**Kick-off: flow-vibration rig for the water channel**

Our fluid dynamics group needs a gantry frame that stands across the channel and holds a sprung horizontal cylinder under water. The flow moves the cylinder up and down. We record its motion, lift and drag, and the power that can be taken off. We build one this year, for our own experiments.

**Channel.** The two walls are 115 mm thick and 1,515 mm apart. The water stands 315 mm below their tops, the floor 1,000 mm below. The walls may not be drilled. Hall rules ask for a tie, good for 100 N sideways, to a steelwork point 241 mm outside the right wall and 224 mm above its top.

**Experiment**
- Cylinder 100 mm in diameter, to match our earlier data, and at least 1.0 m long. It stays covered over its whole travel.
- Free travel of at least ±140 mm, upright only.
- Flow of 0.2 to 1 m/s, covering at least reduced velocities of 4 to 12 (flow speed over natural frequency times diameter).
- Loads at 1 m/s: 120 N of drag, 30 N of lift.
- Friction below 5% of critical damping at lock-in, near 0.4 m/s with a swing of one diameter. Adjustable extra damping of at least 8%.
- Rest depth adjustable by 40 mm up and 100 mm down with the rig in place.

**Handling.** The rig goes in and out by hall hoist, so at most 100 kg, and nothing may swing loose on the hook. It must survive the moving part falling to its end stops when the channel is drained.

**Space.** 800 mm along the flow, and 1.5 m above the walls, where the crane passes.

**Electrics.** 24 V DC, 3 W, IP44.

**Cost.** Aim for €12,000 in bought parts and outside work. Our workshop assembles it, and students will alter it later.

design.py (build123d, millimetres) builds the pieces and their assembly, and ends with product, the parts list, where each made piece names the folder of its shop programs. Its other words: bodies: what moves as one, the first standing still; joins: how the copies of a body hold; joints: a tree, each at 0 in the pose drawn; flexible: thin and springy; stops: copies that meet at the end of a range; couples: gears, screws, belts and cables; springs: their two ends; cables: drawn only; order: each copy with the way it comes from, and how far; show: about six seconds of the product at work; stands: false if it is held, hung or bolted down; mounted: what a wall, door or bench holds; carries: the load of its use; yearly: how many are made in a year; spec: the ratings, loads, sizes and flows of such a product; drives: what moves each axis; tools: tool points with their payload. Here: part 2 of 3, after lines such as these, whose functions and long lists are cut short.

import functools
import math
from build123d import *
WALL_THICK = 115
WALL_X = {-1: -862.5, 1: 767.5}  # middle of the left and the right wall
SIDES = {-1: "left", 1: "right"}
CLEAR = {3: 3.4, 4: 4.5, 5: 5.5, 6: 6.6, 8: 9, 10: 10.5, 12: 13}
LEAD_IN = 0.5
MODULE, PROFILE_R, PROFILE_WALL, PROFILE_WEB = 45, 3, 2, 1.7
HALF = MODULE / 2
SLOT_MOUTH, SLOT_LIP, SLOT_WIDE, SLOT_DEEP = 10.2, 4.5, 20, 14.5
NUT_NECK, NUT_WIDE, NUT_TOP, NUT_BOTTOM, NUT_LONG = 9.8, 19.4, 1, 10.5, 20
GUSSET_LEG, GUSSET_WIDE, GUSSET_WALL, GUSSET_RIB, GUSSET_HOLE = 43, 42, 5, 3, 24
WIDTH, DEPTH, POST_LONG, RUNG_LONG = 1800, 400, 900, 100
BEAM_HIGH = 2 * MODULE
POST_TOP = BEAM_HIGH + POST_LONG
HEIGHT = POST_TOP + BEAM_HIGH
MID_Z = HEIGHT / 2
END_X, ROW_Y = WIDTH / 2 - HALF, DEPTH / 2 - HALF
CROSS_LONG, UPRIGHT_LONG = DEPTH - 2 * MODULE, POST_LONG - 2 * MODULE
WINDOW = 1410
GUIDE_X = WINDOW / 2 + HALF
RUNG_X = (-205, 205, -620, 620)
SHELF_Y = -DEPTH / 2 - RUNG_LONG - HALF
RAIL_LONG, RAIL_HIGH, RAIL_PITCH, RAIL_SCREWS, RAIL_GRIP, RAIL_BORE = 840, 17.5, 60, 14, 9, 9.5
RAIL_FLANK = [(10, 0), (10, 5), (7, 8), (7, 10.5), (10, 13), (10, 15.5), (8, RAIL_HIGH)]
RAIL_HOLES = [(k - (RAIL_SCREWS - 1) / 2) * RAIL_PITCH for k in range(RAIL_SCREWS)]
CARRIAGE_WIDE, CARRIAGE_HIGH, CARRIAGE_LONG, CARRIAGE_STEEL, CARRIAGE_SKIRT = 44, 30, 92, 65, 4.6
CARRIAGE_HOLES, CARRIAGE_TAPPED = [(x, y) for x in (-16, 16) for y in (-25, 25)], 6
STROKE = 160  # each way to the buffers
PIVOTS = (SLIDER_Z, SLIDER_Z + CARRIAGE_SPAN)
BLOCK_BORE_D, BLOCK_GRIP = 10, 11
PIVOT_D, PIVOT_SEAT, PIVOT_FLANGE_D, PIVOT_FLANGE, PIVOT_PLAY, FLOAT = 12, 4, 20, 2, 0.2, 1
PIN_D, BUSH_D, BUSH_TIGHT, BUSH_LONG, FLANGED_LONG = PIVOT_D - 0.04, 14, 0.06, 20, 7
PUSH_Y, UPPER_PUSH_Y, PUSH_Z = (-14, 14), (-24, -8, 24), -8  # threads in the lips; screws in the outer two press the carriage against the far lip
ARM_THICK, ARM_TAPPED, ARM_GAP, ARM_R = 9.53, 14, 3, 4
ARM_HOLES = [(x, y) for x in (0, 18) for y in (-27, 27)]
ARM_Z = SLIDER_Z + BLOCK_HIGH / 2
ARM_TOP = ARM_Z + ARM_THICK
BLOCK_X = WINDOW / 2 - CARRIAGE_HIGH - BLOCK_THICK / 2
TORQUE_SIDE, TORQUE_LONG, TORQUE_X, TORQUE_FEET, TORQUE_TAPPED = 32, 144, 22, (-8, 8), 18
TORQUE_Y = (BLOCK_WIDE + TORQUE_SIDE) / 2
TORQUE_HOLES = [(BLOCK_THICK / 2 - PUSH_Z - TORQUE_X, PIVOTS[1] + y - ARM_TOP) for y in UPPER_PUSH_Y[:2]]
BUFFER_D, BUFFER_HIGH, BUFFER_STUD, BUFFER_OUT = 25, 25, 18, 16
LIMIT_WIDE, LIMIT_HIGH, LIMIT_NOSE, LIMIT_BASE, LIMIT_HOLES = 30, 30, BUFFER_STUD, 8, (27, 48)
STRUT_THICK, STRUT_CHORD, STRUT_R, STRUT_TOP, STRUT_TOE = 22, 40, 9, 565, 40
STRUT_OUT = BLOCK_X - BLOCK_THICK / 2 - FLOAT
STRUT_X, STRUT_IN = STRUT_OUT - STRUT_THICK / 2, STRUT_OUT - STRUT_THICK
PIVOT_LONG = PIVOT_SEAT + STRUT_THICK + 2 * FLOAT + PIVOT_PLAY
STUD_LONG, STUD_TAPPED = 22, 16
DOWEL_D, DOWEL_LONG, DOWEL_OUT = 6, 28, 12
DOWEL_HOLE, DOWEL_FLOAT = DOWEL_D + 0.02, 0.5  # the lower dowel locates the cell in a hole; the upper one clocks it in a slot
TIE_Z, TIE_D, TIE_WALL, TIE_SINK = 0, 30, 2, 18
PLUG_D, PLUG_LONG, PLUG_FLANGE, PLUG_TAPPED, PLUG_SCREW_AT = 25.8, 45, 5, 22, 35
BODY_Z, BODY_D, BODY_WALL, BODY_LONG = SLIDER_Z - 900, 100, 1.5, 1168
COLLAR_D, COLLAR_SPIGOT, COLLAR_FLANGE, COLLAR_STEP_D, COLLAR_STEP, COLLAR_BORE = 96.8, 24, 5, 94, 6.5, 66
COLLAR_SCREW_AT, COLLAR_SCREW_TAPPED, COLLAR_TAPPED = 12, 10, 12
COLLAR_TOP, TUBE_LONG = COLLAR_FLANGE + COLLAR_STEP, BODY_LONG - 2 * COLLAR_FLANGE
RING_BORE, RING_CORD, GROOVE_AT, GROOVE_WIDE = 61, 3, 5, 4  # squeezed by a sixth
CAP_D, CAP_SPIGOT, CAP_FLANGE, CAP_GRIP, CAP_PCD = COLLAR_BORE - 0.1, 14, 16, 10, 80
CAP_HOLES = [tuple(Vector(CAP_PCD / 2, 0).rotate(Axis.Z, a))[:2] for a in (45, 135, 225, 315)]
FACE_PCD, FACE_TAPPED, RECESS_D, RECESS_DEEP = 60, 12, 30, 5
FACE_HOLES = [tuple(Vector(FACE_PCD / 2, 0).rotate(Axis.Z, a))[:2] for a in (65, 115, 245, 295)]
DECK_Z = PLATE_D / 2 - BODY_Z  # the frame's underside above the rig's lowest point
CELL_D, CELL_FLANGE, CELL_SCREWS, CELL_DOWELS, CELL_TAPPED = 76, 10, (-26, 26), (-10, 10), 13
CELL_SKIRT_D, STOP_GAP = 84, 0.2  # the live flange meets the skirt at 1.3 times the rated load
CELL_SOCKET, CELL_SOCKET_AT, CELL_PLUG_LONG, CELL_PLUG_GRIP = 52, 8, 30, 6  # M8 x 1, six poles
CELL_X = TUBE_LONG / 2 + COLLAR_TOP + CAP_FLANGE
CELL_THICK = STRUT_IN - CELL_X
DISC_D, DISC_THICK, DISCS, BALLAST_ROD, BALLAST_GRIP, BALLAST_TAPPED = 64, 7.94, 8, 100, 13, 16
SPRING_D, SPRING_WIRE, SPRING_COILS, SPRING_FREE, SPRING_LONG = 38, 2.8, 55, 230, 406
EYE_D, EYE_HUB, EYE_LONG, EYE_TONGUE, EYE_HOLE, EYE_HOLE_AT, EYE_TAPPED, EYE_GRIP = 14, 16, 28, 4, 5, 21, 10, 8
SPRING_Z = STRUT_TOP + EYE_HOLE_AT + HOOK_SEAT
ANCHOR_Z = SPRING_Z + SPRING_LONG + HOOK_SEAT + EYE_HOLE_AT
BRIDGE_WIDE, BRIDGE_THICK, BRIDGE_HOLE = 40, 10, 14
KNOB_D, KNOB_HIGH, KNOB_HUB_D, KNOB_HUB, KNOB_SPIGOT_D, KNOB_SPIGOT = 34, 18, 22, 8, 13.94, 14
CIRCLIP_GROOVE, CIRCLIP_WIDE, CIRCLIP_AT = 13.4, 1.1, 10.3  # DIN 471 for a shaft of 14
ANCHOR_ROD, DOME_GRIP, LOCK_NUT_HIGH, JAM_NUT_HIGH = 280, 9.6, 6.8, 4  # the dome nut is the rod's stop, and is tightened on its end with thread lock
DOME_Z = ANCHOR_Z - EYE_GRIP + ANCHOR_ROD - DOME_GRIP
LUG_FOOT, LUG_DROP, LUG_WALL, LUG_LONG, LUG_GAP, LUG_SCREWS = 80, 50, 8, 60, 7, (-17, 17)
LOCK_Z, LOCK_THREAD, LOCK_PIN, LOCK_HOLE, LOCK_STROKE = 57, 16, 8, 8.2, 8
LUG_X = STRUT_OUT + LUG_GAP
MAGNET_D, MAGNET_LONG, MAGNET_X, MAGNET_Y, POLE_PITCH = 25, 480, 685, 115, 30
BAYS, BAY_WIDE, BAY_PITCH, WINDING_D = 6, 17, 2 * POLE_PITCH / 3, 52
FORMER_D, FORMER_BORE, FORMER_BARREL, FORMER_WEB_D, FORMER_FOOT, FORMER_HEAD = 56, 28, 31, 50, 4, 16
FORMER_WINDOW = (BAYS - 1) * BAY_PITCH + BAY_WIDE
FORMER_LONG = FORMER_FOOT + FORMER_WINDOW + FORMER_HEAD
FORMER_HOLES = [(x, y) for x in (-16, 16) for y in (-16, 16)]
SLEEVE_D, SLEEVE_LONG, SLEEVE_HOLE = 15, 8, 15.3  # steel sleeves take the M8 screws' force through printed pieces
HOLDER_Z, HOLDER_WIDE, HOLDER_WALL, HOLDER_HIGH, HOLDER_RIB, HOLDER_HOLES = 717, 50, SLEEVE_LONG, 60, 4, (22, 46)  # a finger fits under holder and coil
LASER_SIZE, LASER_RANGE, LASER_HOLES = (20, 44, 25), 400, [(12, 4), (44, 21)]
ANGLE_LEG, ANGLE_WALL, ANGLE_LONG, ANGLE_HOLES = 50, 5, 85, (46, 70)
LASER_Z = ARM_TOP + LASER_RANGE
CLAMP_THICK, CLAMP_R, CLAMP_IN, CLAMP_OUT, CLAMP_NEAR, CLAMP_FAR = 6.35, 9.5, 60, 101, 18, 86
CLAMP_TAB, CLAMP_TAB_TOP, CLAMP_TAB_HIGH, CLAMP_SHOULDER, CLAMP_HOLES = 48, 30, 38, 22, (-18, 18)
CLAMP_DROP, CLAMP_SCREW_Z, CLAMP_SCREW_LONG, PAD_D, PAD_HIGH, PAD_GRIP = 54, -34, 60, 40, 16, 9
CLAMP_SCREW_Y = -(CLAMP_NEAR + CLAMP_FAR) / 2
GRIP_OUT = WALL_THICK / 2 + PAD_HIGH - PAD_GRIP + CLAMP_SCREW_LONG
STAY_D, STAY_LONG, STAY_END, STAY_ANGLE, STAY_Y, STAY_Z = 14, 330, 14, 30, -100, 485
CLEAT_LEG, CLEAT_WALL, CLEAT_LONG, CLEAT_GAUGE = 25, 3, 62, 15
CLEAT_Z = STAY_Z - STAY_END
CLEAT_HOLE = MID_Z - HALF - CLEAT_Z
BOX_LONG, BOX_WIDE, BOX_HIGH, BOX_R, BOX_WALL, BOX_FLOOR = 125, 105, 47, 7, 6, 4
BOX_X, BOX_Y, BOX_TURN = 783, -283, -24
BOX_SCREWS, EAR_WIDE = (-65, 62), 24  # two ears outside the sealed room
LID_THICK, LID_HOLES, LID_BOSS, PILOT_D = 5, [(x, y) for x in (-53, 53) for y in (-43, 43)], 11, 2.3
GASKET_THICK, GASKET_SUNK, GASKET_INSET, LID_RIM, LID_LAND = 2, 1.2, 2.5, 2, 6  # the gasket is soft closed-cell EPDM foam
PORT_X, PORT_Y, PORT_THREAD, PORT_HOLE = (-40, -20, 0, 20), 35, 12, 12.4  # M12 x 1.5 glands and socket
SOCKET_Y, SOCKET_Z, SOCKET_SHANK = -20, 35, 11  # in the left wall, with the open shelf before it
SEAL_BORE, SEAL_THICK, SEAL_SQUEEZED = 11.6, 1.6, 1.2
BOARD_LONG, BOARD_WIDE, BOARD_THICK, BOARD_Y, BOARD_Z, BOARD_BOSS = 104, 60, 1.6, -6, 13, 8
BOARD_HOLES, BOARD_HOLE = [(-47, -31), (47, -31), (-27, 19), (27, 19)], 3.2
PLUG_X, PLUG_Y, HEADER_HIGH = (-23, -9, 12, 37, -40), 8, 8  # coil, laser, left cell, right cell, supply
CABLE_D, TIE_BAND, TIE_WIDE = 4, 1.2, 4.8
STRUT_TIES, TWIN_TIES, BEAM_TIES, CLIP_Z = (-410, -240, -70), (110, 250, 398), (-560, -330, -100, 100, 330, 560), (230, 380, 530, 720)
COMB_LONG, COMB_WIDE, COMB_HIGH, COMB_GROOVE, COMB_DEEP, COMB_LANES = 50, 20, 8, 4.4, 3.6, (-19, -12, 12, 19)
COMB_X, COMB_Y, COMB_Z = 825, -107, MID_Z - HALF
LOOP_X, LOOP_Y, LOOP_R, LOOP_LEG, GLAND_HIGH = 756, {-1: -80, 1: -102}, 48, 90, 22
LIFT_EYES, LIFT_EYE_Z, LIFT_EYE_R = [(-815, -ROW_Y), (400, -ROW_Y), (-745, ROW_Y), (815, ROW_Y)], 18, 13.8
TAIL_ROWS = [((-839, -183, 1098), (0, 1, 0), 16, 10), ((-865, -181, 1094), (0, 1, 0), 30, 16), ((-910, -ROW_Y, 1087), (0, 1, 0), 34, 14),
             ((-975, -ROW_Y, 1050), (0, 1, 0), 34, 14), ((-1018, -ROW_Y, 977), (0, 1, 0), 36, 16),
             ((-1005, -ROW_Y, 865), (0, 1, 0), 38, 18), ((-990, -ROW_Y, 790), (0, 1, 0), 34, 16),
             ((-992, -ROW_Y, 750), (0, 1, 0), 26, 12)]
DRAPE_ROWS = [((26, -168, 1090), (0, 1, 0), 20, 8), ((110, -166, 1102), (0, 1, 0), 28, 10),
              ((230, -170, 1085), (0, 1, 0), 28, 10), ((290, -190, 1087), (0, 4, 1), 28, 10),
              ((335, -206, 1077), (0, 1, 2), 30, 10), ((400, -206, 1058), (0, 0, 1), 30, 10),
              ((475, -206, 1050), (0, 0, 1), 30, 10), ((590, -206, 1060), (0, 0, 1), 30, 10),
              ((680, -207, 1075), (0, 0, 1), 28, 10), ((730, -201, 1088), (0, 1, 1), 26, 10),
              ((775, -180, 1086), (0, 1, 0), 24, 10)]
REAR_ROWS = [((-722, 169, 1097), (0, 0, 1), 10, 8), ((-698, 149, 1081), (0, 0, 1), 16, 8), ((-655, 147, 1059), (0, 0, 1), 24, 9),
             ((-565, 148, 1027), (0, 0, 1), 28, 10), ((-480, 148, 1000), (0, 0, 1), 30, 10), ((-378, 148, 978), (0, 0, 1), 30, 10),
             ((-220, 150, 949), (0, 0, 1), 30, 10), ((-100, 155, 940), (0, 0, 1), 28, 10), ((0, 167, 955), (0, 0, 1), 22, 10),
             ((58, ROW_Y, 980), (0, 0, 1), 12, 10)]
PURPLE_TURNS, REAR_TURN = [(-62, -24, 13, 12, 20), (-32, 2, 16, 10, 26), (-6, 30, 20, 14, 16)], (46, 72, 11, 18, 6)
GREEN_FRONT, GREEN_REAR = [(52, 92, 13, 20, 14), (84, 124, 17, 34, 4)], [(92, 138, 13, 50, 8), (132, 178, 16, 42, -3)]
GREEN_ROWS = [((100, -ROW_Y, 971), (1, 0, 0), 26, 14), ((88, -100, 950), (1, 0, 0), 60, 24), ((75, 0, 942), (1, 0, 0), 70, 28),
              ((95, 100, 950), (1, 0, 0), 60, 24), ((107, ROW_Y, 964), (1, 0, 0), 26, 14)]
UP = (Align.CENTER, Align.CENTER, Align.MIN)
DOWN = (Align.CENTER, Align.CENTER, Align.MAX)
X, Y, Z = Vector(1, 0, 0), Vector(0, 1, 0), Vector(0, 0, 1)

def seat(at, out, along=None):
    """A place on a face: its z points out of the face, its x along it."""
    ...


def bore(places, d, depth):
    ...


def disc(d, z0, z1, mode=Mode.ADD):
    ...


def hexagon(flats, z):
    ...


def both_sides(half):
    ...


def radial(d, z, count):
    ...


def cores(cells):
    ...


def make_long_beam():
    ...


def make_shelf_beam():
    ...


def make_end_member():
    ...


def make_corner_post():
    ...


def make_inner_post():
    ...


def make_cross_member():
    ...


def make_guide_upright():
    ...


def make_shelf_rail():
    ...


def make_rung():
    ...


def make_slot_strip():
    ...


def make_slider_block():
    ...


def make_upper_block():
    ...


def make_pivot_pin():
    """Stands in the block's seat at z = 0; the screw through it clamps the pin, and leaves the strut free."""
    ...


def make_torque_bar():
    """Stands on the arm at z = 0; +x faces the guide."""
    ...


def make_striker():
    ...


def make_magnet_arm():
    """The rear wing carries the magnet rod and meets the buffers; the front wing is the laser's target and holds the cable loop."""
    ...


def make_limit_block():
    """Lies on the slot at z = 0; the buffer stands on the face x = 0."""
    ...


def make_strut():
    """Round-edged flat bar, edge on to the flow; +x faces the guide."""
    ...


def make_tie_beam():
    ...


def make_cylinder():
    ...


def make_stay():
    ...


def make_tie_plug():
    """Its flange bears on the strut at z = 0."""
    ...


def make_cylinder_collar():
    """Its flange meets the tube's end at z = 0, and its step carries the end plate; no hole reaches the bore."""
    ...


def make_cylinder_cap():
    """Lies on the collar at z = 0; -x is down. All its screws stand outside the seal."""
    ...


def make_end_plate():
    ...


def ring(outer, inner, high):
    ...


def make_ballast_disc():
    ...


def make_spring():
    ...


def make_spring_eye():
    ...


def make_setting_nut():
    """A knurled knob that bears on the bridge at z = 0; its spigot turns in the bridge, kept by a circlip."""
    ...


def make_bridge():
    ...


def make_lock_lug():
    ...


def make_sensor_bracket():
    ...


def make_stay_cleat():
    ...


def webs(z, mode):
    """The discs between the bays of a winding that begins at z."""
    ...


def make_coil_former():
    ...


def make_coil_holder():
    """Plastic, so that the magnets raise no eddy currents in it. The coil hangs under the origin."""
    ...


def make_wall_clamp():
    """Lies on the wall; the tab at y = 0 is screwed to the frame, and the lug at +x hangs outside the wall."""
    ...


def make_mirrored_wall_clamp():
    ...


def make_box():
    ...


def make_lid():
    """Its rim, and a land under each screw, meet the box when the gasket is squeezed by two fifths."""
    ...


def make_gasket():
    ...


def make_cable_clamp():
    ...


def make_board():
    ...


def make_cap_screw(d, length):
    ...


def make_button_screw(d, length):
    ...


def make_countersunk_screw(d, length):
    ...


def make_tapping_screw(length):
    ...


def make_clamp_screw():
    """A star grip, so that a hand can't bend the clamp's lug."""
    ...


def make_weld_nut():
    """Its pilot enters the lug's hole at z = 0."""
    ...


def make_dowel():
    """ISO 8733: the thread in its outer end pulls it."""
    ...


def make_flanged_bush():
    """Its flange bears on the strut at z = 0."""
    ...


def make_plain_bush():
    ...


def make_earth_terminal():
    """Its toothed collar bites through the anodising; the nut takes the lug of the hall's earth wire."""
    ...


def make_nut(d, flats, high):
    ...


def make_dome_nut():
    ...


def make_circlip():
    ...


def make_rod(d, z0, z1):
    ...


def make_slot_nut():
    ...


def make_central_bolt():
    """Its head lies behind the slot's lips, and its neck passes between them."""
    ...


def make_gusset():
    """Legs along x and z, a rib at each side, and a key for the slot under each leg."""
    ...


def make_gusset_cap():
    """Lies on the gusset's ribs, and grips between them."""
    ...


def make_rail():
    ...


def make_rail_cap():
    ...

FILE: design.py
def make_carriage():
    """Steel body, two end caps and a grease nipple; the ball rows lie inside."""
    high = CARRIAGE_HIGH - CARRIAGE_SKIRT
    with BuildPart() as carriage:
        with Locations((0, 0, CARRIAGE_SKIRT)):
            Box(CARRIAGE_WIDE, CARRIAGE_STEEL, high, align=UP)
            chamfer(carriage.edges().filter_by(Axis.Y).group_by(Axis.Z)[-1], 0.8)
            Box(CARRIAGE_WIDE - 2, CARRIAGE_LONG, high - 1, align=UP)
        with Locations(seat((0, CARRIAGE_LONG / 2, CARRIAGE_HIGH - 6), Y)):
            Cylinder(3.5, 10, align=UP)
        with BuildSketch(Plane.XZ):
            Polygon(*both_sides(RAIL_FLANK), align=None)
            offset(amount=0.04, kind=Kind.INTERSECTION)
        extrude(amount=CARRIAGE_LONG, both=True, mode=Mode.SUBTRACT)
        bore([(x, y, CARRIAGE_HIGH) for x, y in CARRIAGE_HOLES], 5, CARRIAGE_TAPPED)
    return carriage.part


def make_buffer():
    with BuildPart() as buffer:
        disc(BUFFER_D, 0, BUFFER_HIGH)
        fillet(buffer.edges().sort_by(Axis.Z)[-1], 2)
        disc(6, -BUFFER_STUD, 0)
    return buffer.part


def make_load_cell():
    """Live flange and spigot at z = 0, a sealed waist with the gauges, and the fixed flange, whose skirt is the overload stop."""
    with BuildPart() as cell:
        disc(CELL_SKIRT_D, 2, CELL_THICK)
        disc(CELL_D + 2 * STOP_GAP, 0, CELL_FLANGE + 3, Mode.SUBTRACT)
        disc(CELL_D, 0, CELL_FLANGE)
        disc(40, 0, CELL_THICK)
        disc(RECESS_D - 0.03, 1 - RECESS_DEEP, 0)
        chamfer(cell.edges().sort_by(Axis.Z)[0], 2 * LEAD_IN)
        with Locations(seat((CELL_SOCKET, 0, CELL_THICK - CELL_SOCKET_AT), X)):
            Cylinder(4, 12, align=DOWN)
        bore([(x, y, CELL_THICK) for x, y in FACE_HOLES], 11, CELL_THICK - CELL_FLANGE)
        bore([(x, y, CELL_THICK) for x, y in FACE_HOLES], CLEAR[6], CELL_THICK)
        bore([(x, 0, CELL_THICK) for x in CELL_SCREWS], 8, CELL_TAPPED)
        with BuildSketch(Plane.XY.offset(CELL_THICK)):
            with Locations((CELL_DOWELS[0], 0)):
                Circle(DOWEL_HOLE / 2)
            with Locations((CELL_DOWELS[1], 0)):
                SlotCenterToCenter(2 * DOWEL_FLOAT, DOWEL_HOLE)
        extrude(amount=-DOWEL_OUT - 2, mode=Mode.SUBTRACT)
        chamfer(cell.edges(Select.LAST).group_by(Axis.Z)[-1], LEAD_IN)
    return cell.part


def make_cell_plug():
    """Moulded on its lead; it meets the cell's keyed socket at z = 0."""
    with BuildPart() as plug:
        disc(10, -CELL_PLUG_GRIP, 2)
        disc(9, 2, 16)
        disc(6.5, 16, CELL_PLUG_LONG - CELL_PLUG_GRIP)
        disc(8, -CELL_PLUG_GRIP, 0, Mode.SUBTRACT)
    return plug.part


def make_o_ring():
    with BuildPart() as seal:
        Torus((RING_BORE + RING_CORD) / 2, RING_CORD / 2)
    return seal.part


def make_plunger_body():
    with BuildPart() as body:
        disc(LOCK_THREAD, -12, 0)
        extrude(hexagon(19, 0), 8)
        disc(14, 8, 20)
        disc(LOCK_PIN + 0.06, -12, 14, Mode.SUBTRACT)
        Hole(2.53)
    return body.part


def make_plunger_pin():
    with BuildPart() as pin:
        disc(LOCK_PIN, -12, 14)
        chamfer(pin.edges().sort_by(Axis.Z)[0], LEAD_IN)
        disc(5, 14, 20 + LOCK_STROKE)
        disc(18, 20 + LOCK_STROKE, 40)
        disc(31, 40, 48)
        fillet(pin.edges().sort_by(Axis.Z)[-1], 4)
    return pin.part


def make_magnet_rod():
    with BuildPart() as rod:
        disc(MAGNET_D, 0, MAGNET_LONG)
        chamfer(rod.edges().filter_by(GeomType.CIRCLE), 1)
        disc(8, 0, 15, Mode.SUBTRACT)
    return rod.part


def make_winding():
    """The bays belong to phases A, B, C, A, B, C; the wires cross the webs under the outer wrap."""
    with BuildPart() as winding:
        disc(WINDING_D, 0, FORMER_WINDOW)
        Hole(FORMER_BARREL / 2)
        webs(0, Mode.SUBTRACT)
    return winding.part


def make_laser():
    """Drawn as it sits in its bracket; the window looks down."""
    thick, long, high = LASER_SIZE
    with BuildPart() as laser:
        with Locations((ANGLE_WALL + 1 + long / 2, ANGLE_WALL + thick / 2, 0)):
            Box(long, thick, high, align=UP)
            fillet(laser.edges().filter_by(Axis.Y), 2)
            Box(long - 10, thick - 8, 0.5, align=UP, mode=Mode.SUBTRACT)
        bore([seat((x, ANGLE_WALL, z), -Y) for x, z in LASER_HOLES], 3.2, thick)
    return laser.part


def make_clamp_pad():
    with BuildPart() as pad:
        disc(PAD_D, 0, 6)
        disc(22, 6, PAD_HIGH)
        bore([(0, 0, PAD_HIGH)], 12, PAD_GRIP + 3)
    return pad.part


def make_gland():
    with BuildPart() as gland:
        disc(16.8, 5.5, GLAND_HIGH)
        fillet(gland.edges().sort_by(Axis.Z)[-1], 3)
        extrude(hexagon(15, 0), 3.5)
        disc(PORT_THREAD, -8, 6)
        Hole(CABLE_D / 2)
    return gland.part


def make_socket():
    """M12 A-coded panel plug, five poles, with its key."""
    with BuildPart() as socket:
        disc(PORT_THREAD, -SOCKET_SHANK, 16)
        disc(18, 0, 1.5)
        extrude(hexagon(15, 0), 4)
        disc(9, 7, 16, Mode.SUBTRACT)
        with Locations((0, 0, 7)), Locations((0, 0), (2.5, 0), (-2.5, 0), (0, 2.5), (0, -2.5), (3.1, 3.1)):
            Cylinder(0.5, 7, align=UP)
    return socket.part


def make_cable_tie(wide, long, r, cables=1):
    """A band round a bar of that section, with a loop on +y for the cables and the lock beside it."""
    with BuildPart() as tie:
        with BuildSketch():
            for grow, mode in ((TIE_BAND, Mode.ADD), (0, Mode.SUBTRACT)):
                if wide == long:
                    Circle(r + grow, mode=mode)
                else:
                    RectangleRounded(wide + 2 * grow, long + 2 * grow, r + grow, mode=mode)
                with Locations((0, long / 2)):
                    SlotCenterToCenter((2 * cables - 1) * (CABLE_D + 0.4), CABLE_D + 0.4 + 2 * grow, rotation=90, mode=mode)
            with Locations((CABLE_D + 1, long / 2 + 2.5)):
                Rectangle(4, 4)
        extrude(amount=TIE_WIDE / 2, both=True)
    return tie.part


def make_slot_clip():
    """Presses into a slot's mouth and keeps the cables behind it."""
    with BuildPart() as clip:
        Box(20, SLOT_MOUTH + 3, 1, align=UP)
        Box(20, SLOT_MOUTH + 0.08, SLOT_LIP, align=DOWN)
        Box(20, SLOT_MOUTH - 2, SLOT_LIP, align=DOWN, mode=Mode.SUBTRACT)
    return clip.part


def make_lifting_eye():
    """M8; its ring lies in the plane y = 0."""
    with BuildPart() as eye:
        disc(20, 0, 6)
        disc(8, -13, 0)
        with Locations(seat((0, 0, LIFT_EYE_Z), Y, Z)):
            Torus(LIFT_EYE_R, 3.8)
    return eye.part


def strap(rows, step=14):
    """Sections of a sling at even steps, square to its run."""
    path = Edge.make_spline([Vector(row[0]) for row in rows])
    marks = [0, *(path.param_at_point(row[0]) for row in rows[1:-1]), 1]
    count, sections = round(path.length / step), []
    for along in (k / count for k in range(count + 1)):
        k = sum(mark < along for mark in marks[1:-1])
        share, run = (along - marks[k]) / (marks[k + 1] - marks[k]), path.tangent_at(along)
        first, second = ((Vector(row[1]).normalized(), *row[2:]) for row in rows[k:k + 2])
        across, wide, thick = (a + (b - a) * share for a, b in zip(first, second))
        with BuildSketch(Plane(path.position_at(along), across - run * run.dot(across), run)) as section:
            SlotOverall(wide, thick)
        sections.append(section.sketch.face())
    return sections


def turn_round_beam(y, x0, x1, thick, hang, slant):
    with BuildPart() as turn:
        with BuildSketch(Plane(Pos((x0 + x1) / 2, y, POST_TOP + MODULE + (thick - hang) / 2) * Rot(0, slant, 0) * Plane.YZ.location)):
            RectangleRounded(MODULE + 2 * thick, BEAM_HIGH + thick + hang, thick + 5)
        extrude(amount=(x1 - x0) / 2, both=True)
        fillet(turn.faces().sort_by(SortBy.AREA)[-2:].edges(), min(thick, hang) - 1)
        with BuildSketch(Plane.YZ), Locations((y, POST_TOP + MODULE)):
            RectangleRounded(MODULE, BEAM_HIGH, PROFILE_R)
        extrude(amount=WIDTH / 2, both=True, mode=Mode.SUBTRACT)
    return turn.part


def eye_place(x, y):
    """x points from the crane's hook through the eye."""
    return seat((x, y, HEIGHT), Z, (x, y, 0))


def hitch(eye, side):
    with Locations(eye_place(*eye) * Pos(side * LIFT_EYE_R, 0, LIFT_EYE_Z)):
        Torus(10, 6)


def make_hanging_sling():
    """Hitched to the left front eye."""
    with BuildPart() as sling:
        loft(strap(TAIL_ROWS))
        hitch(LIFT_EYES[0], 1)
    return sling.part


def make_rear_sling():
    """Hitched to the left rear eye; it sags under the rear beam, and is wrapped round it."""
    with BuildPart() as sling:
        loft(strap(REAR_ROWS))
        hitch(LIFT_EYES[2], -1)
        add(turn_round_beam(ROW_Y, *REAR_TURN))
    return sling.part


def make_draped_sling():
    with BuildPart() as sling:
        loft(strap(DRAPE_ROWS))
        for turn in PURPLE_TURNS:
            add(turn_round_beam(-ROW_Y, *turn))
    return sling.part


def make_green_sling():
    with BuildPart() as sling:
        loft(strap(GREEN_ROWS))
        for y, turns in ((-ROW_Y, GREEN_FRONT), (ROW_Y, GREEN_REAR)):
            for turn in turns:
                add(turn_round_beam(y, *turn))
    return sling.part


# ---------------------------------------------------------------- where the copies stand
DECK = Pos(0, 0, DECK_Z)
FLIP = Rot(180, 0, 0)
PLACES = {}


def copies(piece, places):
    """Notes the places of further copies of a piece, and gives their names."""
    known = PLACES.setdefault(piece, [])
    known += places
    return [f"{piece}-{k + 1}" for k in range(len(known) - len(places), len(known))]


def copy(piece, place):
    return copies(piece, [place])[0]


def place_of(name):
    piece, _, number = name.rpartition("-")
    return PLACES[piece][int(number) - 1]


def placed(piece, shape):
    return [DECK * place * shape for place in PLACES[piece]]


def slot_screws(seats, grip, screw=None):
    """Slot nuts under these seats (x along the slot), and their screws through a piece of that thickness."""
    screw = screw or ("Screw M8x16" if grip <= 5 else "Screw M8x20")
    return copies("Slot nut", seats), copies(screw, [place * Pos(0, 0, grip) for place in seats])


def end_bolts(bar, length, cells=1, ends=SIDES):
    return copies("Central bolt", [place_of(bar) * seat((0, y, s * (length / 2 + SLOT_LIP)), Z * s) for s in ends for y in cores(cells)])


def gussets(places):
    """The gussets, the nuts under their x legs and under their z legs, and all their screws."""
    x_nuts, x_screws = slot_screws([place * Pos(GUSSET_HOLE, 0, 0) for place in places], GUSSET_WALL)
    z_nuts, z_screws = slot_screws([place * seat((0, 0, GUSSET_HOLE), X, Z) for place in places], GUSSET_WALL)
    return copies("Gusset", places), x_nuts, z_nuts, x_screws + z_screws


def put(names, way=None, travel=60):
    step = {"put": [names] if isinstance(names, str) else names}
    return [step if way is None else {**step, "from": [round(v, 4) for v in way], "travel": travel}]


def fit(names, travel=40, way=Z):
    """Steps for copies that each come along their own axis, as screws do."""
    ways = {}
    for name in names:
        turned = (place_of(name) * Pos(way)).position - place_of(name).position
        ways.setdefault(tuple(round(v, 4) + 0 for v in turned), []).append(name)
    return [step for turned, alike in ways.items() for step in put(alike, turned, travel)]


def slide_in(nuts, axis, middle, length):
    """Slot nuts enter from the nearer end of their bar."""
    steps = []
    for s in SIDES:
        near = {name: along for name in nuts if (along := s * (place_of(name).position.dot(axis) - middle)) > 0}
        if near:
            steps += put(list(near), axis * s, round(length / 2 - min(near.values()) + NUT_LONG))
    return steps


def unit(name, steps, way, travel=60):
    """Built aside, then put in as one."""
    return [{"group": name, "steps": steps}, *put("@" + name, way, travel)]


def in_place(names, how):
    return [{"put": [name], "in_place": how} for name in names]


slider, bodies, joins, mounted, named, clamping = [], {}, [], [], {}, []


def sleeved(name, seats):
    sleeves = copies("Sleeve", seats)
    joins.extend([sleeve, name, "glue"] for sleeve in sleeves)
    return fit(sleeves, 60)


def level(name, z, front_piece, gusset_z):
    """Two long beams and two end members, with a gusset in each corner."""
    beams = [copy(piece, seat((0, y, z), X, Y)) for piece, y in ((front_piece, -ROW_Y), ("Long beam", ROW_Y))]
    steps = put(beams)
    for s, side in SIDES.items():
        member = copy("End member", seat((s * END_X, 0, z), -Y, X))
        corners, beam_nuts, member_nuts, screws = gussets([seat((s * (END_X - HALF), r * CROSS_LONG / 2, gusset_z), Y * -r, X * -s) for r in SIDES])
        steps += slide_in(beam_nuts, X, 0, WIDTH)
        steps += unit(f"{name} {side} end", put(member) + slide_in(member_nuts, Y, 0, CROSS_LONG) + fit(end_bolts(member, CROSS_LONG, 2)), X * s)
        steps += fit(corners, 40, X + Z) + fit(screws, 60)
    named[name] = beams
    return steps


def shelf():
    """Inner rungs are bolted at both ends; the end rungs cover the beam's key holes, so gussets hold them there."""
    steps = []
    for x in (*RUNG_X, -END_X, END_X):
        s = 1 if x > 0 else -1
        rung = copy("Rung", seat((x, -(DEPTH + RUNG_LONG) / 2, HALF), -Y, X))
        if x in RUNG_X:
            steps += unit(f"rung at {x}", put(rung) + fit(end_bolts(rung, RUNG_LONG)), X * s, WIDTH / 2 - abs(x) + MODULE)
        else:
            corner, beam_nuts, rung_nuts, screws = gussets([seat((x - s * HALF, -DEPTH / 2, HALF), -Y, X * -s)])
            steps += slide_in(beam_nuts, X, 0, WIDTH)
            steps += unit(f"{SIDES[s]} end rung", put(rung) + put(rung_nuts, Y) + fit(end_bolts(rung, RUNG_LONG, ends=[1])), -Y)
            steps += fit(corner, 40, X + Z) + fit(screws, 60)
    return steps + put(copy("Shelf rail", seat((0, SHELF_Y, HALF), X, Y)), X, WIDTH + MODULE)


def guide_face(s):
    """The inner face of a guide upright: y upright, z toward the middle of the channel."""
    return seat((s * WINDOW / 2, 0, 0), X * -s, Y * -s)


HOLDER_AT = Pos(MAGNET_X, MAGNET_Y, HOLDER_Z)
LASER_AT = seat((GUIDE_X + HALF - ANGLE_LEG, -HALF, LASER_Z), Z, -Y)


def instruments():
    """Coil, magnet rod, the cable loop's glands and the laser sensor on the right guide."""
    former = copy("Coil former", HOLDER_AT * Pos(0, 0, -FORMER_LONG))
    winding = copy("Winding", place_of(former) * Pos(0, 0, FORMER_FOOT))
    joins.append([winding, former, "linked"])
    coil = put(former) + in_place([winding], "wound") + put(copy("Coil holder", HOLDER_AT), Z)
    coil += fit(copies("Screw M4x16", [HOLDER_AT * Pos(x, y, HOLDER_WALL) for x, y in FORMER_HOLES]), 80)
    seats = [seat((GUIDE_X, HALF, HOLDER_Z + z), Y, Z) for z in HOLDER_HOLES]
    nuts, screws = slot_screws(seats, HOLDER_WALL)
    coil += sleeved("Coil holder-1", seats)
    steps = slide_in(nuts, Z, MID_Z, UPRIGHT_LONG) + unit("coil", coil, Y, 100) + fit(screws)
    rod = copy("Magnet rod", Pos(MAGNET_X, MAGNET_Y, ARM_TOP))
    rod_screw = copy("Screw M8x20", seat((MAGNET_X, MAGNET_Y, ARM_Z), -Z))
    glands = copies("Gland", [seat((LOOP_X, y, ARM_Z), -Z, X) for y in LOOP_Y.values()])
    slider.extend([rod, rod_screw, *glands])
    steps += put(rod, Z, MAGNET_LONG) + fit([rod_screw]) + fit(glands)
    nuts, screws = slot_screws([seat((GUIDE_X, -HALF, LASER_Z + z), -Y, Z) for z in ANGLE_HOLES], ANGLE_WALL)
    steps += slide_in(nuts, Z, MID_Z, UPRIGHT_LONG) + put(copy("Sensor bracket", LASER_AT), -Y) + fit(screws)
    steps += put(copy("Laser sensor", LASER_AT), X)
    return steps + fit(copies("Screw M3x25", [LASER_AT * seat((x, ANGLE_WALL + LASER_SIZE[0], z), Y) for x, z in LASER_HOLES]))


def runner(s, piece, z, lip_threads):
    """A carriage and its block."""
    at = guide_face(s) * Pos(0, z, CARRIAGE_HIGH)
    carriage, block = copy("Carriage", guide_face(s) * Pos(0, z, 0)), copy(piece, at)
    screws = copies("Screw M5x16", [at * Pos(x, y, BLOCK_GRIP) for x, y in CARRIAGE_HOLES])
    screws += copies("Button screw M5x12", [at * seat((s * (CARRIAGE_WIDE / 2 + 12), y, PUSH_Z), X * s) for y in (lip_threads[0], lip_threads[-1])])
    slider.extend([carriage, block, *screws])
    return put(carriage, -Z, z) + fit([block]) + fit(screws)


def guide(s):
    """An upright with its rail, two carriages and blocks, arm, torque bar and limit blocks."""
    side, rail_at = SIDES[s], guide_face(s) * Pos(0, MID_Z, 0)
    upright = copy("Guide upright", Pos(s * GUIDE_X, 0, MID_Z))
    rail = copy("Rail", rail_at)
    caps = copies("Rail cap", [rail_at * Pos(0, y, RAIL_HIGH) for y in RAIL_HOLES])
    joins.extend([cap, rail, "press"] for cap in caps)
    steps = put(upright) + put(copy("Slot strip", rail_at * Rot(0, 0, 90)), Z, RAIL_LONG) + fit([rail])
    steps += fit(copies("Screw M5x20", [rail_at * Pos(0, y, RAIL_GRIP) for y in RAIL_HOLES])) + fit(caps)

    steps += runner(s, "Upper block", PIVOTS[1], UPPER_PUSH_Y) + runner(s, "Slider block", PIVOTS[0], PUSH_Y)
    arm = copy("Magnet arm", Pos(BLOCK_X, 0, ARM_Z)) if s > 0 else copy("Striker", seat((-BLOCK_X, 0, ARM_TOP), -Z, -X))
    arm_screws = copies("Screw M5x20", [Pos(s * (BLOCK_X + x), y, ARM_TOP) for x, y in ARM_HOLES])
    foot = seat((s * (BLOCK_X + TORQUE_X), TORQUE_Y, ARM_TOP), Z, X * s)
    bar = copy("Torque bar", foot)
    bar_screws = copies("Screw M8x25", [foot * seat((x, 0, -ARM_THICK), -Z) for x in TORQUE_FEET])
    bar_screws += copies("Screw M5x40", [foot * seat((x, s * TORQUE_SIDE / 2, z), Y * s) for x, z in TORQUE_HOLES])
    slider.extend([arm, *arm_screws, bar, *bar_screws])
    steps += put(arm, X * -s, 120) + fit(arm_screws) + put(bar, Y) + fit(bar_screws, 50)

    buffers = []
    for way, z in ((-Z, ARM_Z - STROKE - BUFFER_HIGH), (Z, ARM_TOP + STROKE + BUFFER_HIGH)):
        at = seat((s * GUIDE_X, HALF, z), Y, way)
        nuts, screws = slot_screws([at * Pos(x, 0, 0) for x in LIMIT_HOLES], LIMIT_BASE)
        buffers.append(copy("Buffer", at * seat((0, 0, BUFFER_OUT), -X)))
        steps += slide_in(nuts, Z, MID_Z, UPRIGHT_LONG) + fit([copy("Limit block", at)]) + fit(screws, 50) + fit(buffers[-1:], 20)
    named.update({f"{side} arm": arm, f"{side} buffers": buffers, f"{side} upright": upright})
    return steps + (instruments() if s > 0 else []) + fit(end_bolts(upright, UPRIGHT_LONG))


def station(s, post_nuts):
    """A guide between two cross members and two inner posts, with the lifting lock under it. Keyed gussets locate and clock the upright."""
    side, steps = SIDES[s], guide(s)
    lug_nuts, lug_screws = slot_screws([seat((s * GUIDE_X, y, BEAM_HIGH), -Z, Y) for y in LUG_SCREWS], LUG_WALL)
    for name, z, way, nuts in (("lower", BEAM_HIGH + HALF, Z, lug_nuts), ("upper", POST_TOP - HALF, -Z, [])):
        member = copy("Cross member", seat((s * GUIDE_X, 0, z), -Y, X))
        corner, member_nuts, upright_nuts, screws = gussets([seat(Vector(s * GUIDE_X, -HALF, z) + way * HALF, way, -Y)])
        built = put(member) + slide_in(nuts + member_nuts, Y, 0, CROSS_LONG) + fit(corner) + fit(screws[:1], 60) + fit(end_bolts(member, CROSS_LONG))
        steps += slide_in(upright_nuts, Z, MID_Z, UPRIGHT_LONG) + unit(f"{side} {name} cross member", built, -Y, 220) + fit(screws[1:], 60)
    steps += put(copies("Inner post", [Pos(s * GUIDE_X, r * ROW_Y, MID_Z) for r in SIDES]), Z, POST_LONG + MODULE)
    steps += slide_in(post_nuts, Z, MID_Z, POST_LONG)
    steps += put(copy("Lock lug", seat((s * LUG_X, -s * LUG_LONG / 2, BEAM_HIGH), Y * s, X * s)), -Z) + fit(lug_screws, 70)
    plunger_at = seat((s * (LUG_X + LUG_WALL), 0, LOCK_Z), X * s, Y)
    named[f"{side} plunger"] = plunger = [copy("Plunger body", plunger_at), copy("Plunger pin", plunger_at)]
    bodies[f"{side} lock pin"] = plunger[1:]
    return steps + fit(plunger, 100)


def cable_clamp(at, along):
    """Its slot nut; the clamp itself goes on when the cables lie."""
    nuts, screws = slot_screws([at], COMB_HIGH)
    clamping.extend(fit([copy("Cable clamp", at)]) + fit(screws))
    return slide_in(nuts, *along)


def side_frame(s):
    """Two corner posts and the middle rail; the right one carries the stay, whose foot is bolted to the hall's steelwork."""
    rail = copy("End member", seat((s * END_X, 0, MID_Z), -Y, X))
    posts = copies("Corner post", [Pos(s * END_X, r * ROW_Y, MID_Z) for r in SIDES])
    steps = put(rail)
    if s > 0:
        nuts, screws = slot_screws([seat((WIDTH / 2, STAY_Y + CLEAT_GAUGE, CLEAT_Z + CLEAT_HOLE), X, Y)], CLEAT_WALL)
        pivot = Pos(WIDTH / 2 + CLEAT_GAUGE, STAY_Y, STAY_Z)
        stay = copy("Stay", pivot * Rot(0, -STAY_ANGLE, 0) * seat((0, -STAY_D / 2, STAY_END - STAY_LONG / 2), Z, Y))
        steps += slide_in(nuts, Y, 0, CROSS_LONG) + put(copy("Stay cleat", Pos(WIDTH / 2, STAY_Y, CLEAT_Z)), X) + fit(screws, 50) + put(stay, X)
        steps += fit([copy("Screw M6x25", pivot * seat((0, -STAY_D, 0), -Y)), copy("Lock nut M6", pivot * seat((0, CLEAT_WALL, 0), Y))])
        steps += cable_clamp(seat((END_X - HALF, COMB_Y, COMB_Z), -X, Y), (Y, 0, CROSS_LONG))
    steps += fit(end_bolts(rail, CROSS_LONG, 2)) + put(posts, Z, MID_Z)
    return steps + fit([bolt for post in posts for bolt in end_bolts(post, POST_LONG)])


def frame():
    steps, upper, top_nuts = level("bottom", MODULE, "Shelf beam", HALF) + shelf(), [], []
    for s, side in SIDES.items():
        feet, heads = (gussets([seat((s * GUIDE_X + w * HALF, r * ROW_Y, z), way, X * w) for r in SIDES for w in SIDES])
                       for z, way in ((BEAM_HIGH, Z), (POST_TOP, -Z)))
        steps += slide_in(feet[1], X, 0, WIDTH) + unit(f"{side} station", station(s, feet[2] + heads[2]), Z, 100)
        steps += fit(feet[0], 40, X + Z) + fit(feet[3], 60)
        caps = copies("Gusset cap", [place_of(name) for name in heads[0]])
        joins.extend([cap, name, "clamp"] for cap, name in zip(caps, heads[0]))
        upper += slide_in(heads[1], X, 0, WIDTH) + fit(heads[0], 40, X + Z) + fit(heads[3], 60) + fit(caps, 40, X + Z)
    steps += unit("top frame", level("top", HEIGHT - MODULE, "Long beam", HEIGHT - HALF), Z) + upper
    steps += cable_clamp(Pos(COMB_X, -ROW_Y, BEAM_HIGH), (X, 0, WIDTH))
    for s, side in SIDES.items():
        steps += unit(f"{side} side frame", side_frame(s), X * s)
    return steps


def wall_clamps():
    """The four spindles run in weld nuts and press on the outer faces of the two walls, against each other."""
    steps = []
    for s, side in SIDES.items():
        for row, r, y in (("front", -1, SHELF_Y - HALF), ("rear", 1, DEPTH / 2)):
            name, at = f"{side} {row} clamp", seat((WALL_X[s], y, 0), Z, X * -r)
            clamp = copy("Wall clamp" if s != r else "Mirrored wall clamp", at)
            nuts, screws = slot_screws([at * seat((x, 0, HALF), -Y, X) for x in CLAMP_HOLES], CLAMP_THICK)
            line = seat((WALL_X[s], y - r * CLAMP_SCREW_Y, CLAMP_SCREW_Z), X * s, Y)
            nut = copy("Weld nut", line * Pos(0, 0, CLAMP_OUT) * FLIP)
            screw, pad = copy("Clamp screw", line * Pos(0, 0, GRIP_OUT)), copy("Clamp pad", line * Pos(0, 0, WALL_THICK / 2))
            joins.append([nut, clamp, "weld"])
            mounted.append(clamp)
            bodies[name], named[name] = [screw, pad], [clamp, nut]
            steps += slide_in(nuts, X, 0, WIDTH) + unit(name, put(clamp) + fit([nut]), Y * r) + fit(screws)
            steps += fit([screw], 70) + put(pad, X * -s)
    return steps


def body_axis(s):
    """z points out of that end of the test body, x upward."""
    return seat((0, 0, BODY_Z), X * s, Z)


def struts():
    """Dowels and bushes are pressed into the bare strut; it then hangs on its two pivots and takes its load cell."""
    steps = []
    for s, side in SIDES.items():
        strut = named[f"{side} strut"] = copy("Strut", seat((s * STRUT_X, 0, 0), Z, X * s))
        dowels = copies("Dowel", [body_axis(s) * Pos(z, 0, STRUT_IN - DOWEL_OUT) for z in CELL_DOWELS])
        if s < 0:
            bushes = copies("Flanged bush", [seat((s * STRUT_X + w * STRUT_THICK / 2, 0, z), X * w) for z in PIVOTS for w in SIDES])
        else:
            bushes = copies("Plain bush", [seat((s * STRUT_X + BUSH_LONG / 2, 0, z), -X) for z in PIVOTS])
        stud, eye = copy("Stud", Pos(s * STRUT_X, 0, STRUT_TOP + EYE_GRIP)), copy("Spring eye", Pos(s * STRUT_X, 0, STRUT_TOP))
        seats = [seat((s * (STRUT_OUT + FLOAT + PIVOT_SEAT), 0, z), X * -s) for z in PIVOTS]
        pins = copies("Pivot pin", seats)
        pin_screws = copies("Screw M6x40", [place * Pos(0, 0, PIVOT_LONG + PIVOT_FLANGE) for place in seats])
        cell = named[f"{side} cell"] = copy("Load cell", body_axis(s) * Pos(0, 0, CELL_X))
        cell_screws = copies("Screw M8x30", [body_axis(s) * Pos(z, 0, STRUT_OUT) for z in CELL_SCREWS])
        plug = copy("Cell plug", place_of(cell) * seat((CELL_SOCKET, 0, CELL_THICK - CELL_SOCKET_AT), X))
        joins.extend([name, strut, "press"] for name in dowels + bushes)
        slider.extend([strut, stud, eye, cell, plug, *dowels, *bushes, *pins, *pin_screws, *cell_screws])
        steps += unit(f"{side} strut", put(strut) + fit(dowels, way=-Z) + fit(bushes) + fit([stud]) + fit([eye]), Z, WIDTH)
        steps += fit(pins) + fit(pin_screws, 50) + fit([cell], way=-Z) + fit(cell_screws) + fit([plug])
    tube = copy("Tie beam", seat((0, 0, TIE_Z), X, Z))
    ends = [seat((s * STRUT_IN, 0, TIE_Z), X * -s, Z) for s in SIDES]
    plugs = copies("Tie plug", ends)
    screws = copies("Button screw M5x12", [end * place for end in ends for place in radial(TIE_D, PLUG_SCREW_AT, 2)])
    end_screws = copies("Countersunk screw M8x40", [end * Pos(0, 0, -STRUT_THICK) * FLIP for end in ends])
    slider.extend([tube, *plugs, *screws, *end_screws])
    return steps + unit("tie", put(tube) + fit(plugs, 60, -Z) + fit(screws), Y, 80) + fit(end_screws, 60)

def test_body():
    """The sealed and ballasted cylinder with its end plates. It is lowered on the cells' spigots, and screwed on from outside."""
    tube = copy("Cylinder", body_axis(1))
    slider.append(tube)
    steps, hanging = put(tube), []
    for s, side in SIDES.items():
        end = body_axis(s) * Pos(0, 0, TUBE_LONG / 2)
        collar, plate = copy("Cylinder collar", end), copy("End plate", end * Pos(0, 0, COLLAR_FLANGE))
        collar_screws = copies("Button screw M5x10", [end * place for place in radial(BODY_D, -COLLAR_SCREW_AT, 4)])
        cap = copy("Cylinder cap", end * Pos(0, 0, COLLAR_TOP))
        inside = [copy("O-ring", place_of(cap) * Pos(0, 0, -GROOVE_AT - GROOVE_WIDE / 2))]
        if s < 0:
            stack = place_of(cap) * Pos(0, 0, -CAP_SPIGOT) * FLIP
            inside += [copy("Ballast rod", stack * Pos(0, 0, BALLAST_ROD - BALLAST_GRIP)),
                       *copies("Ballast disc", [stack * Pos(0, 0, k * DISC_THICK) for k in range(DISCS)]),
                       copy("Nut M10", stack * Pos(0, 0, DISCS * DISC_THICK))]
        cap_screws = copies("Screw M5x20", [place_of(cap) * Pos(x, y, CAP_GRIP) for x, y in CAP_HOLES])
        cell_screws = copies("Screw M6x20", [place_of(named[f"{side} cell"]) * Pos(x, y, CELL_FLANGE) for x, y in FACE_HOLES])
        joins.extend([[collar, tube, "glue"], [plate, collar, "glue"]])
        slider.extend([collar, plate, cap, *inside, *collar_screws, *cap_screws, *cell_screws])
        built = put(cap) + [step for name in inside for step in put(name, X * -s, BALLAST_ROD)]
        steps += fit([collar]) + fit(collar_screws) + fit([plate]) + unit(f"{side} cap", built, X * s, 130) + fit(cap_screws)
        hanging += fit(cell_screws, 70)
    return [{"group": "test body", "steps": steps}, {"put": ["@test body"], "path": [[0, 0, BODY_D], [0, -500, 0]]}, *hanging]


def suspension(s):
    """The setting nut on the bridge lifts the threaded anchor; the lock nut below is jammed against it."""
    side, line = SIDES[s], Pos(s * STRUT_X, 0, 0)
    bridge = copy("Bridge", line * Pos(0, 0, HEIGHT))
    nuts, screws = slot_screws([line * Pos(0, r * ROW_Y, HEIGHT) for r in SIDES], BRIDGE_THICK)
    rod = copy("Anchor rod", line * Pos(0, 0, DOME_Z + DOME_GRIP))
    eye, jam_nut = copy("Spring eye", line * Pos(0, 0, ANCHOR_Z) * FLIP), copy("Thin nut M8", line * Pos(0, 0, ANCHOR_Z))
    dome = copy("Dome nut", line * Pos(0, 0, DOME_Z))
    setting = copy("Setting nut", line * Pos(0, 0, HEIGHT + BRIDGE_THICK))
    circlip = copy("Circlip", place_of(setting) * Pos(0, 0, -CIRCLIP_AT - CIRCLIP_WIDE))
    lock = copy("Nut M8", place_of(setting) * Pos(0, 0, -KNOB_SPIGOT) * FLIP)
    spring = copy("Spring", line * Pos(0, 0, SPRING_Z + SPRING_LONG) * FLIP)
    bodies.update({f"{side} anchor": [rod, eye, jam_nut, dome], f"{side} setting nut": [setting, circlip], f"{side} lock nut": [lock]})
    named[f"{side} spring"] = spring
    steps = put(bridge) + fit([setting]) + put(circlip, -Z) + put(rod, Z, 140) + fit([lock], 110) + fit([dome]) + put(jam_nut, -Z) + fit([eye])
    return slide_in(nuts, X, 0, WIDTH) + unit(f"{side} spring anchor", steps, Z, 150) + fit(screws) + put(spring, X * -s)


def lifting_eyes():
    return copies("Slot nut", [Pos(x, y, HEIGHT) for x, y in LIFT_EYES]), copies("Lifting eye", [eye_place(*eye) for eye in LIFT_EYES])


BOX_AT = Pos(BOX_X, BOX_Y, MODULE) * Rot(0, 0, BOX_TURN)


def logger():
    seats = [Pos(BOX_X + x, SHELF_Y, MODULE) for x in BOX_SCREWS]
    nuts, screws = slot_screws(seats, SLEEVE_LONG, "Button screw M8x20")
    ports = [("Gland", BOX_AT * seat((x, PORT_Y, 0), -Z, Y), BOX_FLOOR) for x in PORT_X]
    ports.append(("Supply socket", BOX_AT * seat((-BOX_LONG / 2, SOCKET_Y, SOCKET_Z), -X, Y), BOX_WALL))
    box = put(copy("Box", BOX_AT)) + sleeved("Box-1", seats)
    for piece, port, wall in ports:
        box += fit([copy("Port seal", port * Pos(0, 0, (SEAL_SQUEEZED - SEAL_THICK) / 2))])
        box += fit([copy(piece, port * Pos(0, 0, SEAL_SQUEEZED)), copy("Gland nut", port * Pos(0, 0, -wall) * FLIP)], 50)
    steps = slide_in(nuts, X, 0, WIDTH) + unit("box", box, Z, 80) + fit(screws, 70)
    steps += put(copy("Board", BOX_AT * Pos(0, 0, BOARD_Z)), Z)
    steps += fit(copies("Board screw", [BOX_AT * Pos(x, y, BOARD_Z + BOARD_THICK) for x, y in BOARD_HOLES]), 60)
    lid, gasket = copy("Lid", BOX_AT * Pos(0, 0, BOX_HIGH)), copy("Gasket", BOX_AT * Pos(0, 0, BOX_HIGH + (GASKET_SUNK - GASKET_THICK) / 2))
    steps += unit("lid", put(lid) + put(gasket, -Z), Z)
    return steps + fit(copies("Lid screw", [BOX_AT * Pos(x, y, BOX_HIGH + LID_THICK) for x, y in LID_HOLES]))


def cable_fixings():
    steps = []
    for s, side in SIDES.items():
        ties = copies("Strut cable tie", [seat((s * STRUT_X, 0, z), Z, -X) for z in STRUT_TIES])
        if s > 0:
            ties += copies("Twin cable tie", [seat((STRUT_X, 0, z), Z, -X) for z in TWIN_TIES])
        joins.extend([tie, named[f"{side} strut"], "tie"] for tie in ties)
        slider.extend(ties)
        steps += in_place(ties, "tied")
    ties = copies("Beam cable tie", [seat((x, 0, TIE_Z), X, Z) for x in BEAM_TIES])
    clips = copies("Slot clip", [seat((GUIDE_X + HALF, 0, z), X, Z) for z in CLIP_Z])
    joins.extend([[tie, "Tie beam-1", "tie"] for tie in ties] + [[clip, named["right upright"], "clamp"] for clip in clips])
    slider.extend(ties)
    return steps + in_place(ties, "tied") + fit(clips) + clamping


def earthing():
    """On the back of the rear bottom beam."""
    nuts, terminals = slot_screws([seat((GUIDE_X, DEPTH / 2, MODULE + HALF), Y, X)], 0, "Earth terminal")
    return slide_in(nuts, X, 0, WIDTH) + fit(terminals)


def slings(eyes):
    hanging, draped, green, rear = (copy(piece, Pos()) for piece in ("Hanging sling", "Draped sling", "Green sling", "Rear sling"))
    joins.extend([[draped, named["top"][0], "rests"], [green, named["top"][0], "rests"]])
    return fit(eyes) + in_place([hanging, draped, green, rear], "tied")


eye_nuts, eyes = lifting_eyes()
inner_nuts = [name for name in eye_nuts if abs(place_of(name).position.X) < STRUT_X]
order = frame() + struts() + test_body() + slide_in(inner_nuts, X, 0, WIDTH) + suspension(-1) + suspension(1)
order += slide_in([name for name in eye_nuts if name not in inner_nuts], X, 0, WIDTH)
order += logger() + cable_fixings() + earthing() + slings(eyes) + wall_clamps()

if __name__ == "__main__":
    assembly = Compound(children=[
        *placed("Long beam", make_long_beam()),  # Long beam
        *placed("Shelf beam", make_shelf_beam()),  # Shelf beam
        *placed("End member", make_end_member()),  # End member
        *placed("Corner post", make_corner_post()),  # Corner post
        *placed("Inner post", make_inner_post()),  # Inner post
        *placed("Cross member", make_cross_member()),  # Cross member
        *placed("Guide upright", make_guide_upright()),  # Guide upright
        *placed("Shelf rail", make_shelf_rail()),  # Shelf rail
        *placed("Rung", make_rung()),  # Rung
        *placed("Slot strip", make_slot_strip()),  # Slot strip
        *placed("Slider block", make_slider_block()),  # Slider block
        *placed("Upper block", make_upper_block()),  # Upper block
        *placed("Pivot pin", make_pivot_pin()),  # Pivot pin
        *placed("Torque bar", make_torque_bar()),  # Torque bar
        *placed("Striker", make_striker()),  # Striker
        *placed("Magnet arm", make_magnet_arm()),  # Magnet arm
        *placed("Limit block", make_limit_block()),  # Limit block
        *placed("Strut", make_strut()),  # Strut
        *placed("Tie beam", make_tie_beam()),  # Tie beam
        *placed("Tie plug", make_tie_plug()),  # Tie plug
        *placed("Cylinder", make_cylinder()),  # Cylinder
        *placed("Cylinder collar", make_cylinder_collar()),  # Cylinder collar
        *placed("Cylinder cap", make_cylinder_cap()),  # Cylinder cap
        *placed("End plate", make_end_plate()),  # End plate
        *placed("Ballast disc", make_ballast_disc()),  # Ballast disc
        *placed("Spring", make_spring()),  # Spring
        *placed("Spring eye", make_spring_eye()),  # Spring eye
        *placed("Bridge", make_bridge()),  # Bridge
        *placed("Setting nut", make_setting_nut()),  # Setting nut
        *placed("Lock lug", make_lock_lug()),  # Lock lug
        *placed("Sensor bracket", make_sensor_bracket()),  # Sensor bracket
        *placed("Coil former", make_coil_former()),  # Coil former
        *placed("Coil holder", make_coil_holder()),  # Coil holder
        *placed("Wall clamp", make_wall_clamp()),  # Wall clamp
        *placed("Mirrored wall clamp", make_mirrored_wall_clamp()),  # Mirrored wall clamp
        *placed("Stay", make_stay()),  # Stay
        *placed("Stay cleat", make_stay_cleat()),  # Stay cleat
        *placed("Box", make_box()),  # Box
        *placed("Lid", make_lid()),  # Lid
        *placed("Gasket", make_gasket()),  # Gasket
        *placed("Cable clamp", make_cable_clamp()),  # Cable clamp
        *placed("Board", make_board()),  # Board
        *placed("Gusset", make_gusset()),  # Gusset
        *placed("Gusset cap", make_gusset_cap()),  # Gusset cap
        *placed("Slot nut", make_slot_nut()),  # Slot nut
        *placed("Central bolt", make_central_bolt()),  # Central bolt
        *placed("Rail", make_rail()),  # Rail
        *placed("Rail cap", make_rail_cap()),  # Rail cap
        *placed("Carriage", make_carriage()),  # Carriage
        *placed("Flanged bush", make_flanged_bush()),  # Flanged bush
        *placed("Plain bush", make_plain_bush()),  # Plain bush
        *placed("Buffer", make_buffer()),  # Buffer
        *placed("Load cell", make_load_cell()),  # Load cell
        *placed("Cell plug", make_cell_plug()),  # Cell plug
        *placed("O-ring", make_o_ring()),  # O-ring
        *placed("Plunger body", make_plunger_body()),  # Plunger body
        *placed("Plunger pin", make_plunger_pin()),  # Plunger pin
        *placed("Magnet rod", make_magnet_rod()),  # Magnet rod
        *placed("Winding", make_winding()),  # Winding
        *placed("Laser sensor", make_laser()),  # Laser sensor
        *placed("Clamp pad", make_clamp_pad()),  # Clamp pad
        *placed("Clamp screw", make_clamp_screw()),  # Clamp screw
        *placed("Weld nut", make_weld_nut()),  # Weld nut
        *placed("Earth terminal", make_earth_terminal()),  # Earth terminal
        *placed("Gland", make_gland()),  # Gland
        *placed("Gland nut", make_nut(PORT_THREAD, 15, 2.8)),  # Gland nut
        *placed("Port seal", ring(18, SEAL_BORE, SEAL_THICK)),  # Port seal
        *placed("Sleeve", ring(SLEEVE_D, 8.4, SLEEVE_LONG)),  # Sleeve
        *placed("Supply socket", make_socket()),  # Supply socket
        *placed("Strut cable tie", make_cable_tie(STRUT_THICK, STRUT_CHORD, STRUT_R)),  # Strut cable tie
        *placed("Twin cable tie", make_cable_tie(STRUT_THICK, STRUT_CHORD, STRUT_R, 2)),  # Twin cable tie
        *placed("Beam cable tie", make_cable_tie(TIE_D, TIE_D, TIE_D / 2)),  # Beam cable tie
        *placed("Slot clip", make_slot_clip()),  # Slot clip
        *placed("Lifting eye", make_lifting_eye()),  # Lifting eye
        *placed("Hanging sling", make_hanging_sling()),  # Hanging sling
        *placed("Draped sling", make_draped_sling()),  # Draped sling
        *placed("Green sling", make_green_sling()),  # Green sling
        *placed("Rear sling", make_rear_sling()),  # Rear sling
        *placed("Anchor rod", make_rod(8, -ANCHOR_ROD, 0)),  # Anchor rod
        *placed("Stud", make_rod(8, -STUD_LONG, 0)),  # Stud
        *placed("Ballast rod", make_rod(10, -BALLAST_ROD, 0)),  # Ballast rod
        *placed("Dowel", make_dowel()),  # Dowel
        *placed("Nut M8", make_nut(8, 13, LOCK_NUT_HIGH)),  # Nut M8
        *placed("Circlip", make_circlip()),  # Circlip
        *placed("Dome nut", make_dome_nut()),  # Dome nut
        *placed("Lock nut M6", make_nut(6, 10, 7)),  # Lock nut M6
        *placed("Thin nut M8", make_nut(8, 13, JAM_NUT_HIGH)),  # Thin nut M8
        *placed("Nut M10", make_nut(10, 16, 8.4)),  # Nut M10
        *placed("Screw M3x25", make_cap_screw(3, 25)),  # Screw M3x25
        *placed("Screw M4x16", make_cap_screw(4, 16)),  # Screw M4x16
        *placed("Screw M5x16", make_cap_screw(5, 16)),  # Screw M5x16
        *placed("Screw M5x20", make_cap_screw(5, 20)),  # Screw M5x20
        *placed("Screw M5x40", make_cap_screw(5, 40)),  # Screw M5x40
        *placed("Screw M6x20", make_cap_screw(6, 20)),  # Screw M6x20
        *placed("Screw M6x25", make_cap_screw(6, 25)),  # Screw M6x25
        *placed("Screw M6x40", make_cap_screw(6, 40)),  # Screw M6x40
        *placed("Screw M8x16", make_cap_screw(8, 16)),  # Screw M8x16
        *placed("Screw M8x20", make_cap_screw(8, 20)),  # Screw M8x20
        *placed("Screw M8x25", make_cap_screw(8, 25)),  # Screw M8x25
        *placed("Screw M8x30", make_cap_screw(8, 30)),  # Screw M8x30
        *placed("Button screw M5x10", make_button_screw(5, 10)),  # Button screw M5x10
        *placed("Button screw M5x12", make_button_screw(5, 12)),  # Button screw M5x12
        *placed("Button screw M8x20", make_button_screw(8, 20)),  # Button screw M8x20
        *placed("Countersunk screw M8x40", make_countersunk_screw(8, 40)),  # Countersunk screw M8x40
        *placed("Board screw", make_tapping_screw(9.5)),  # Board screw
        *placed("Lid screw", make_tapping_screw(13)),  # Lid screw
    ])


# ---------------------------------------------------------------- cables
def spot(x, y, z):
    return [round(x, 2), round(y, 2), round(z + DECK_Z, 2)]


def laid(body, corners, radius=3.5 * CABLE_D):
    """A cable's points and directions along straight runs, with an arc at each corner."""
    corners = [Vector(corner) for corner in corners]
    ways = [(b - a).normalized() for a, b in zip(corners, corners[1:])]
    points = [(corners[0], ways[0])]
    for corner, before, after in zip(corners[1:], ways, ways[1:]):
        half = math.radians(before.get_angle(after)) / 2
        reach, inward = radius * math.tan(half), (after - before).normalized()
        points += [(corner - before * reach, before), (corner + inward * radius * (1 / math.cos(half) - 1), (before + after).normalized()),
                   (corner + after * reach, after)]
    points.append((corners[-1], ways[-1]))
    points = [point for point, before in zip(points, [None, *points]) if not before or (point[0] - before[0]).length > 0.5]
    return [[body, spot(*at), [round(v, 3) for v in way]] for at, way in points]


def in_box(x, y, z):
    return (BOX_AT * Pos(x, y, z)).position


ALONG_STRUT, ALONG_TIE = -(STRUT_CHORD + CABLE_D) / 2 - 0.2, -(TIE_D + CABLE_D) / 2 - 0.2
IN_SLOT, BESIDE = GUIDE_X + HALF - 9, GUIDE_X + HALF + 5
ON_BEAM, ON_RAIL, ON_BOARD = BEAM_HIGH + CABLE_D / 2, END_X - HALF - CABLE_D / 2, BOARD_Z + BOARD_THICK + HEADER_HIGH
BEND_R = 3 * CABLE_D


def to_box(port, before):
    """Through the clamp on the front beam, down behind the box to a drip loop, up through a gland and over to its plug on the board."""
    x, behind, low = PORT_X[port], PORT_Y + 2 * BEND_R, 6 - MODULE
    inside = [(x, behind, 0), (x, behind, low), (x, PORT_Y, low), (x, PORT_Y, BOX_HIGH - 8), (PLUG_X[port], PLUG_Y, BOX_HIGH - 8),
              (PLUG_X[port], PLUG_Y, ON_BOARD)]
    return laid("frame", [*before, (COMB_X + COMB_LANES[port], -DEPTH / 2 - 15, ON_BEAM), *(in_box(*at) for at in inside)], BEND_R)
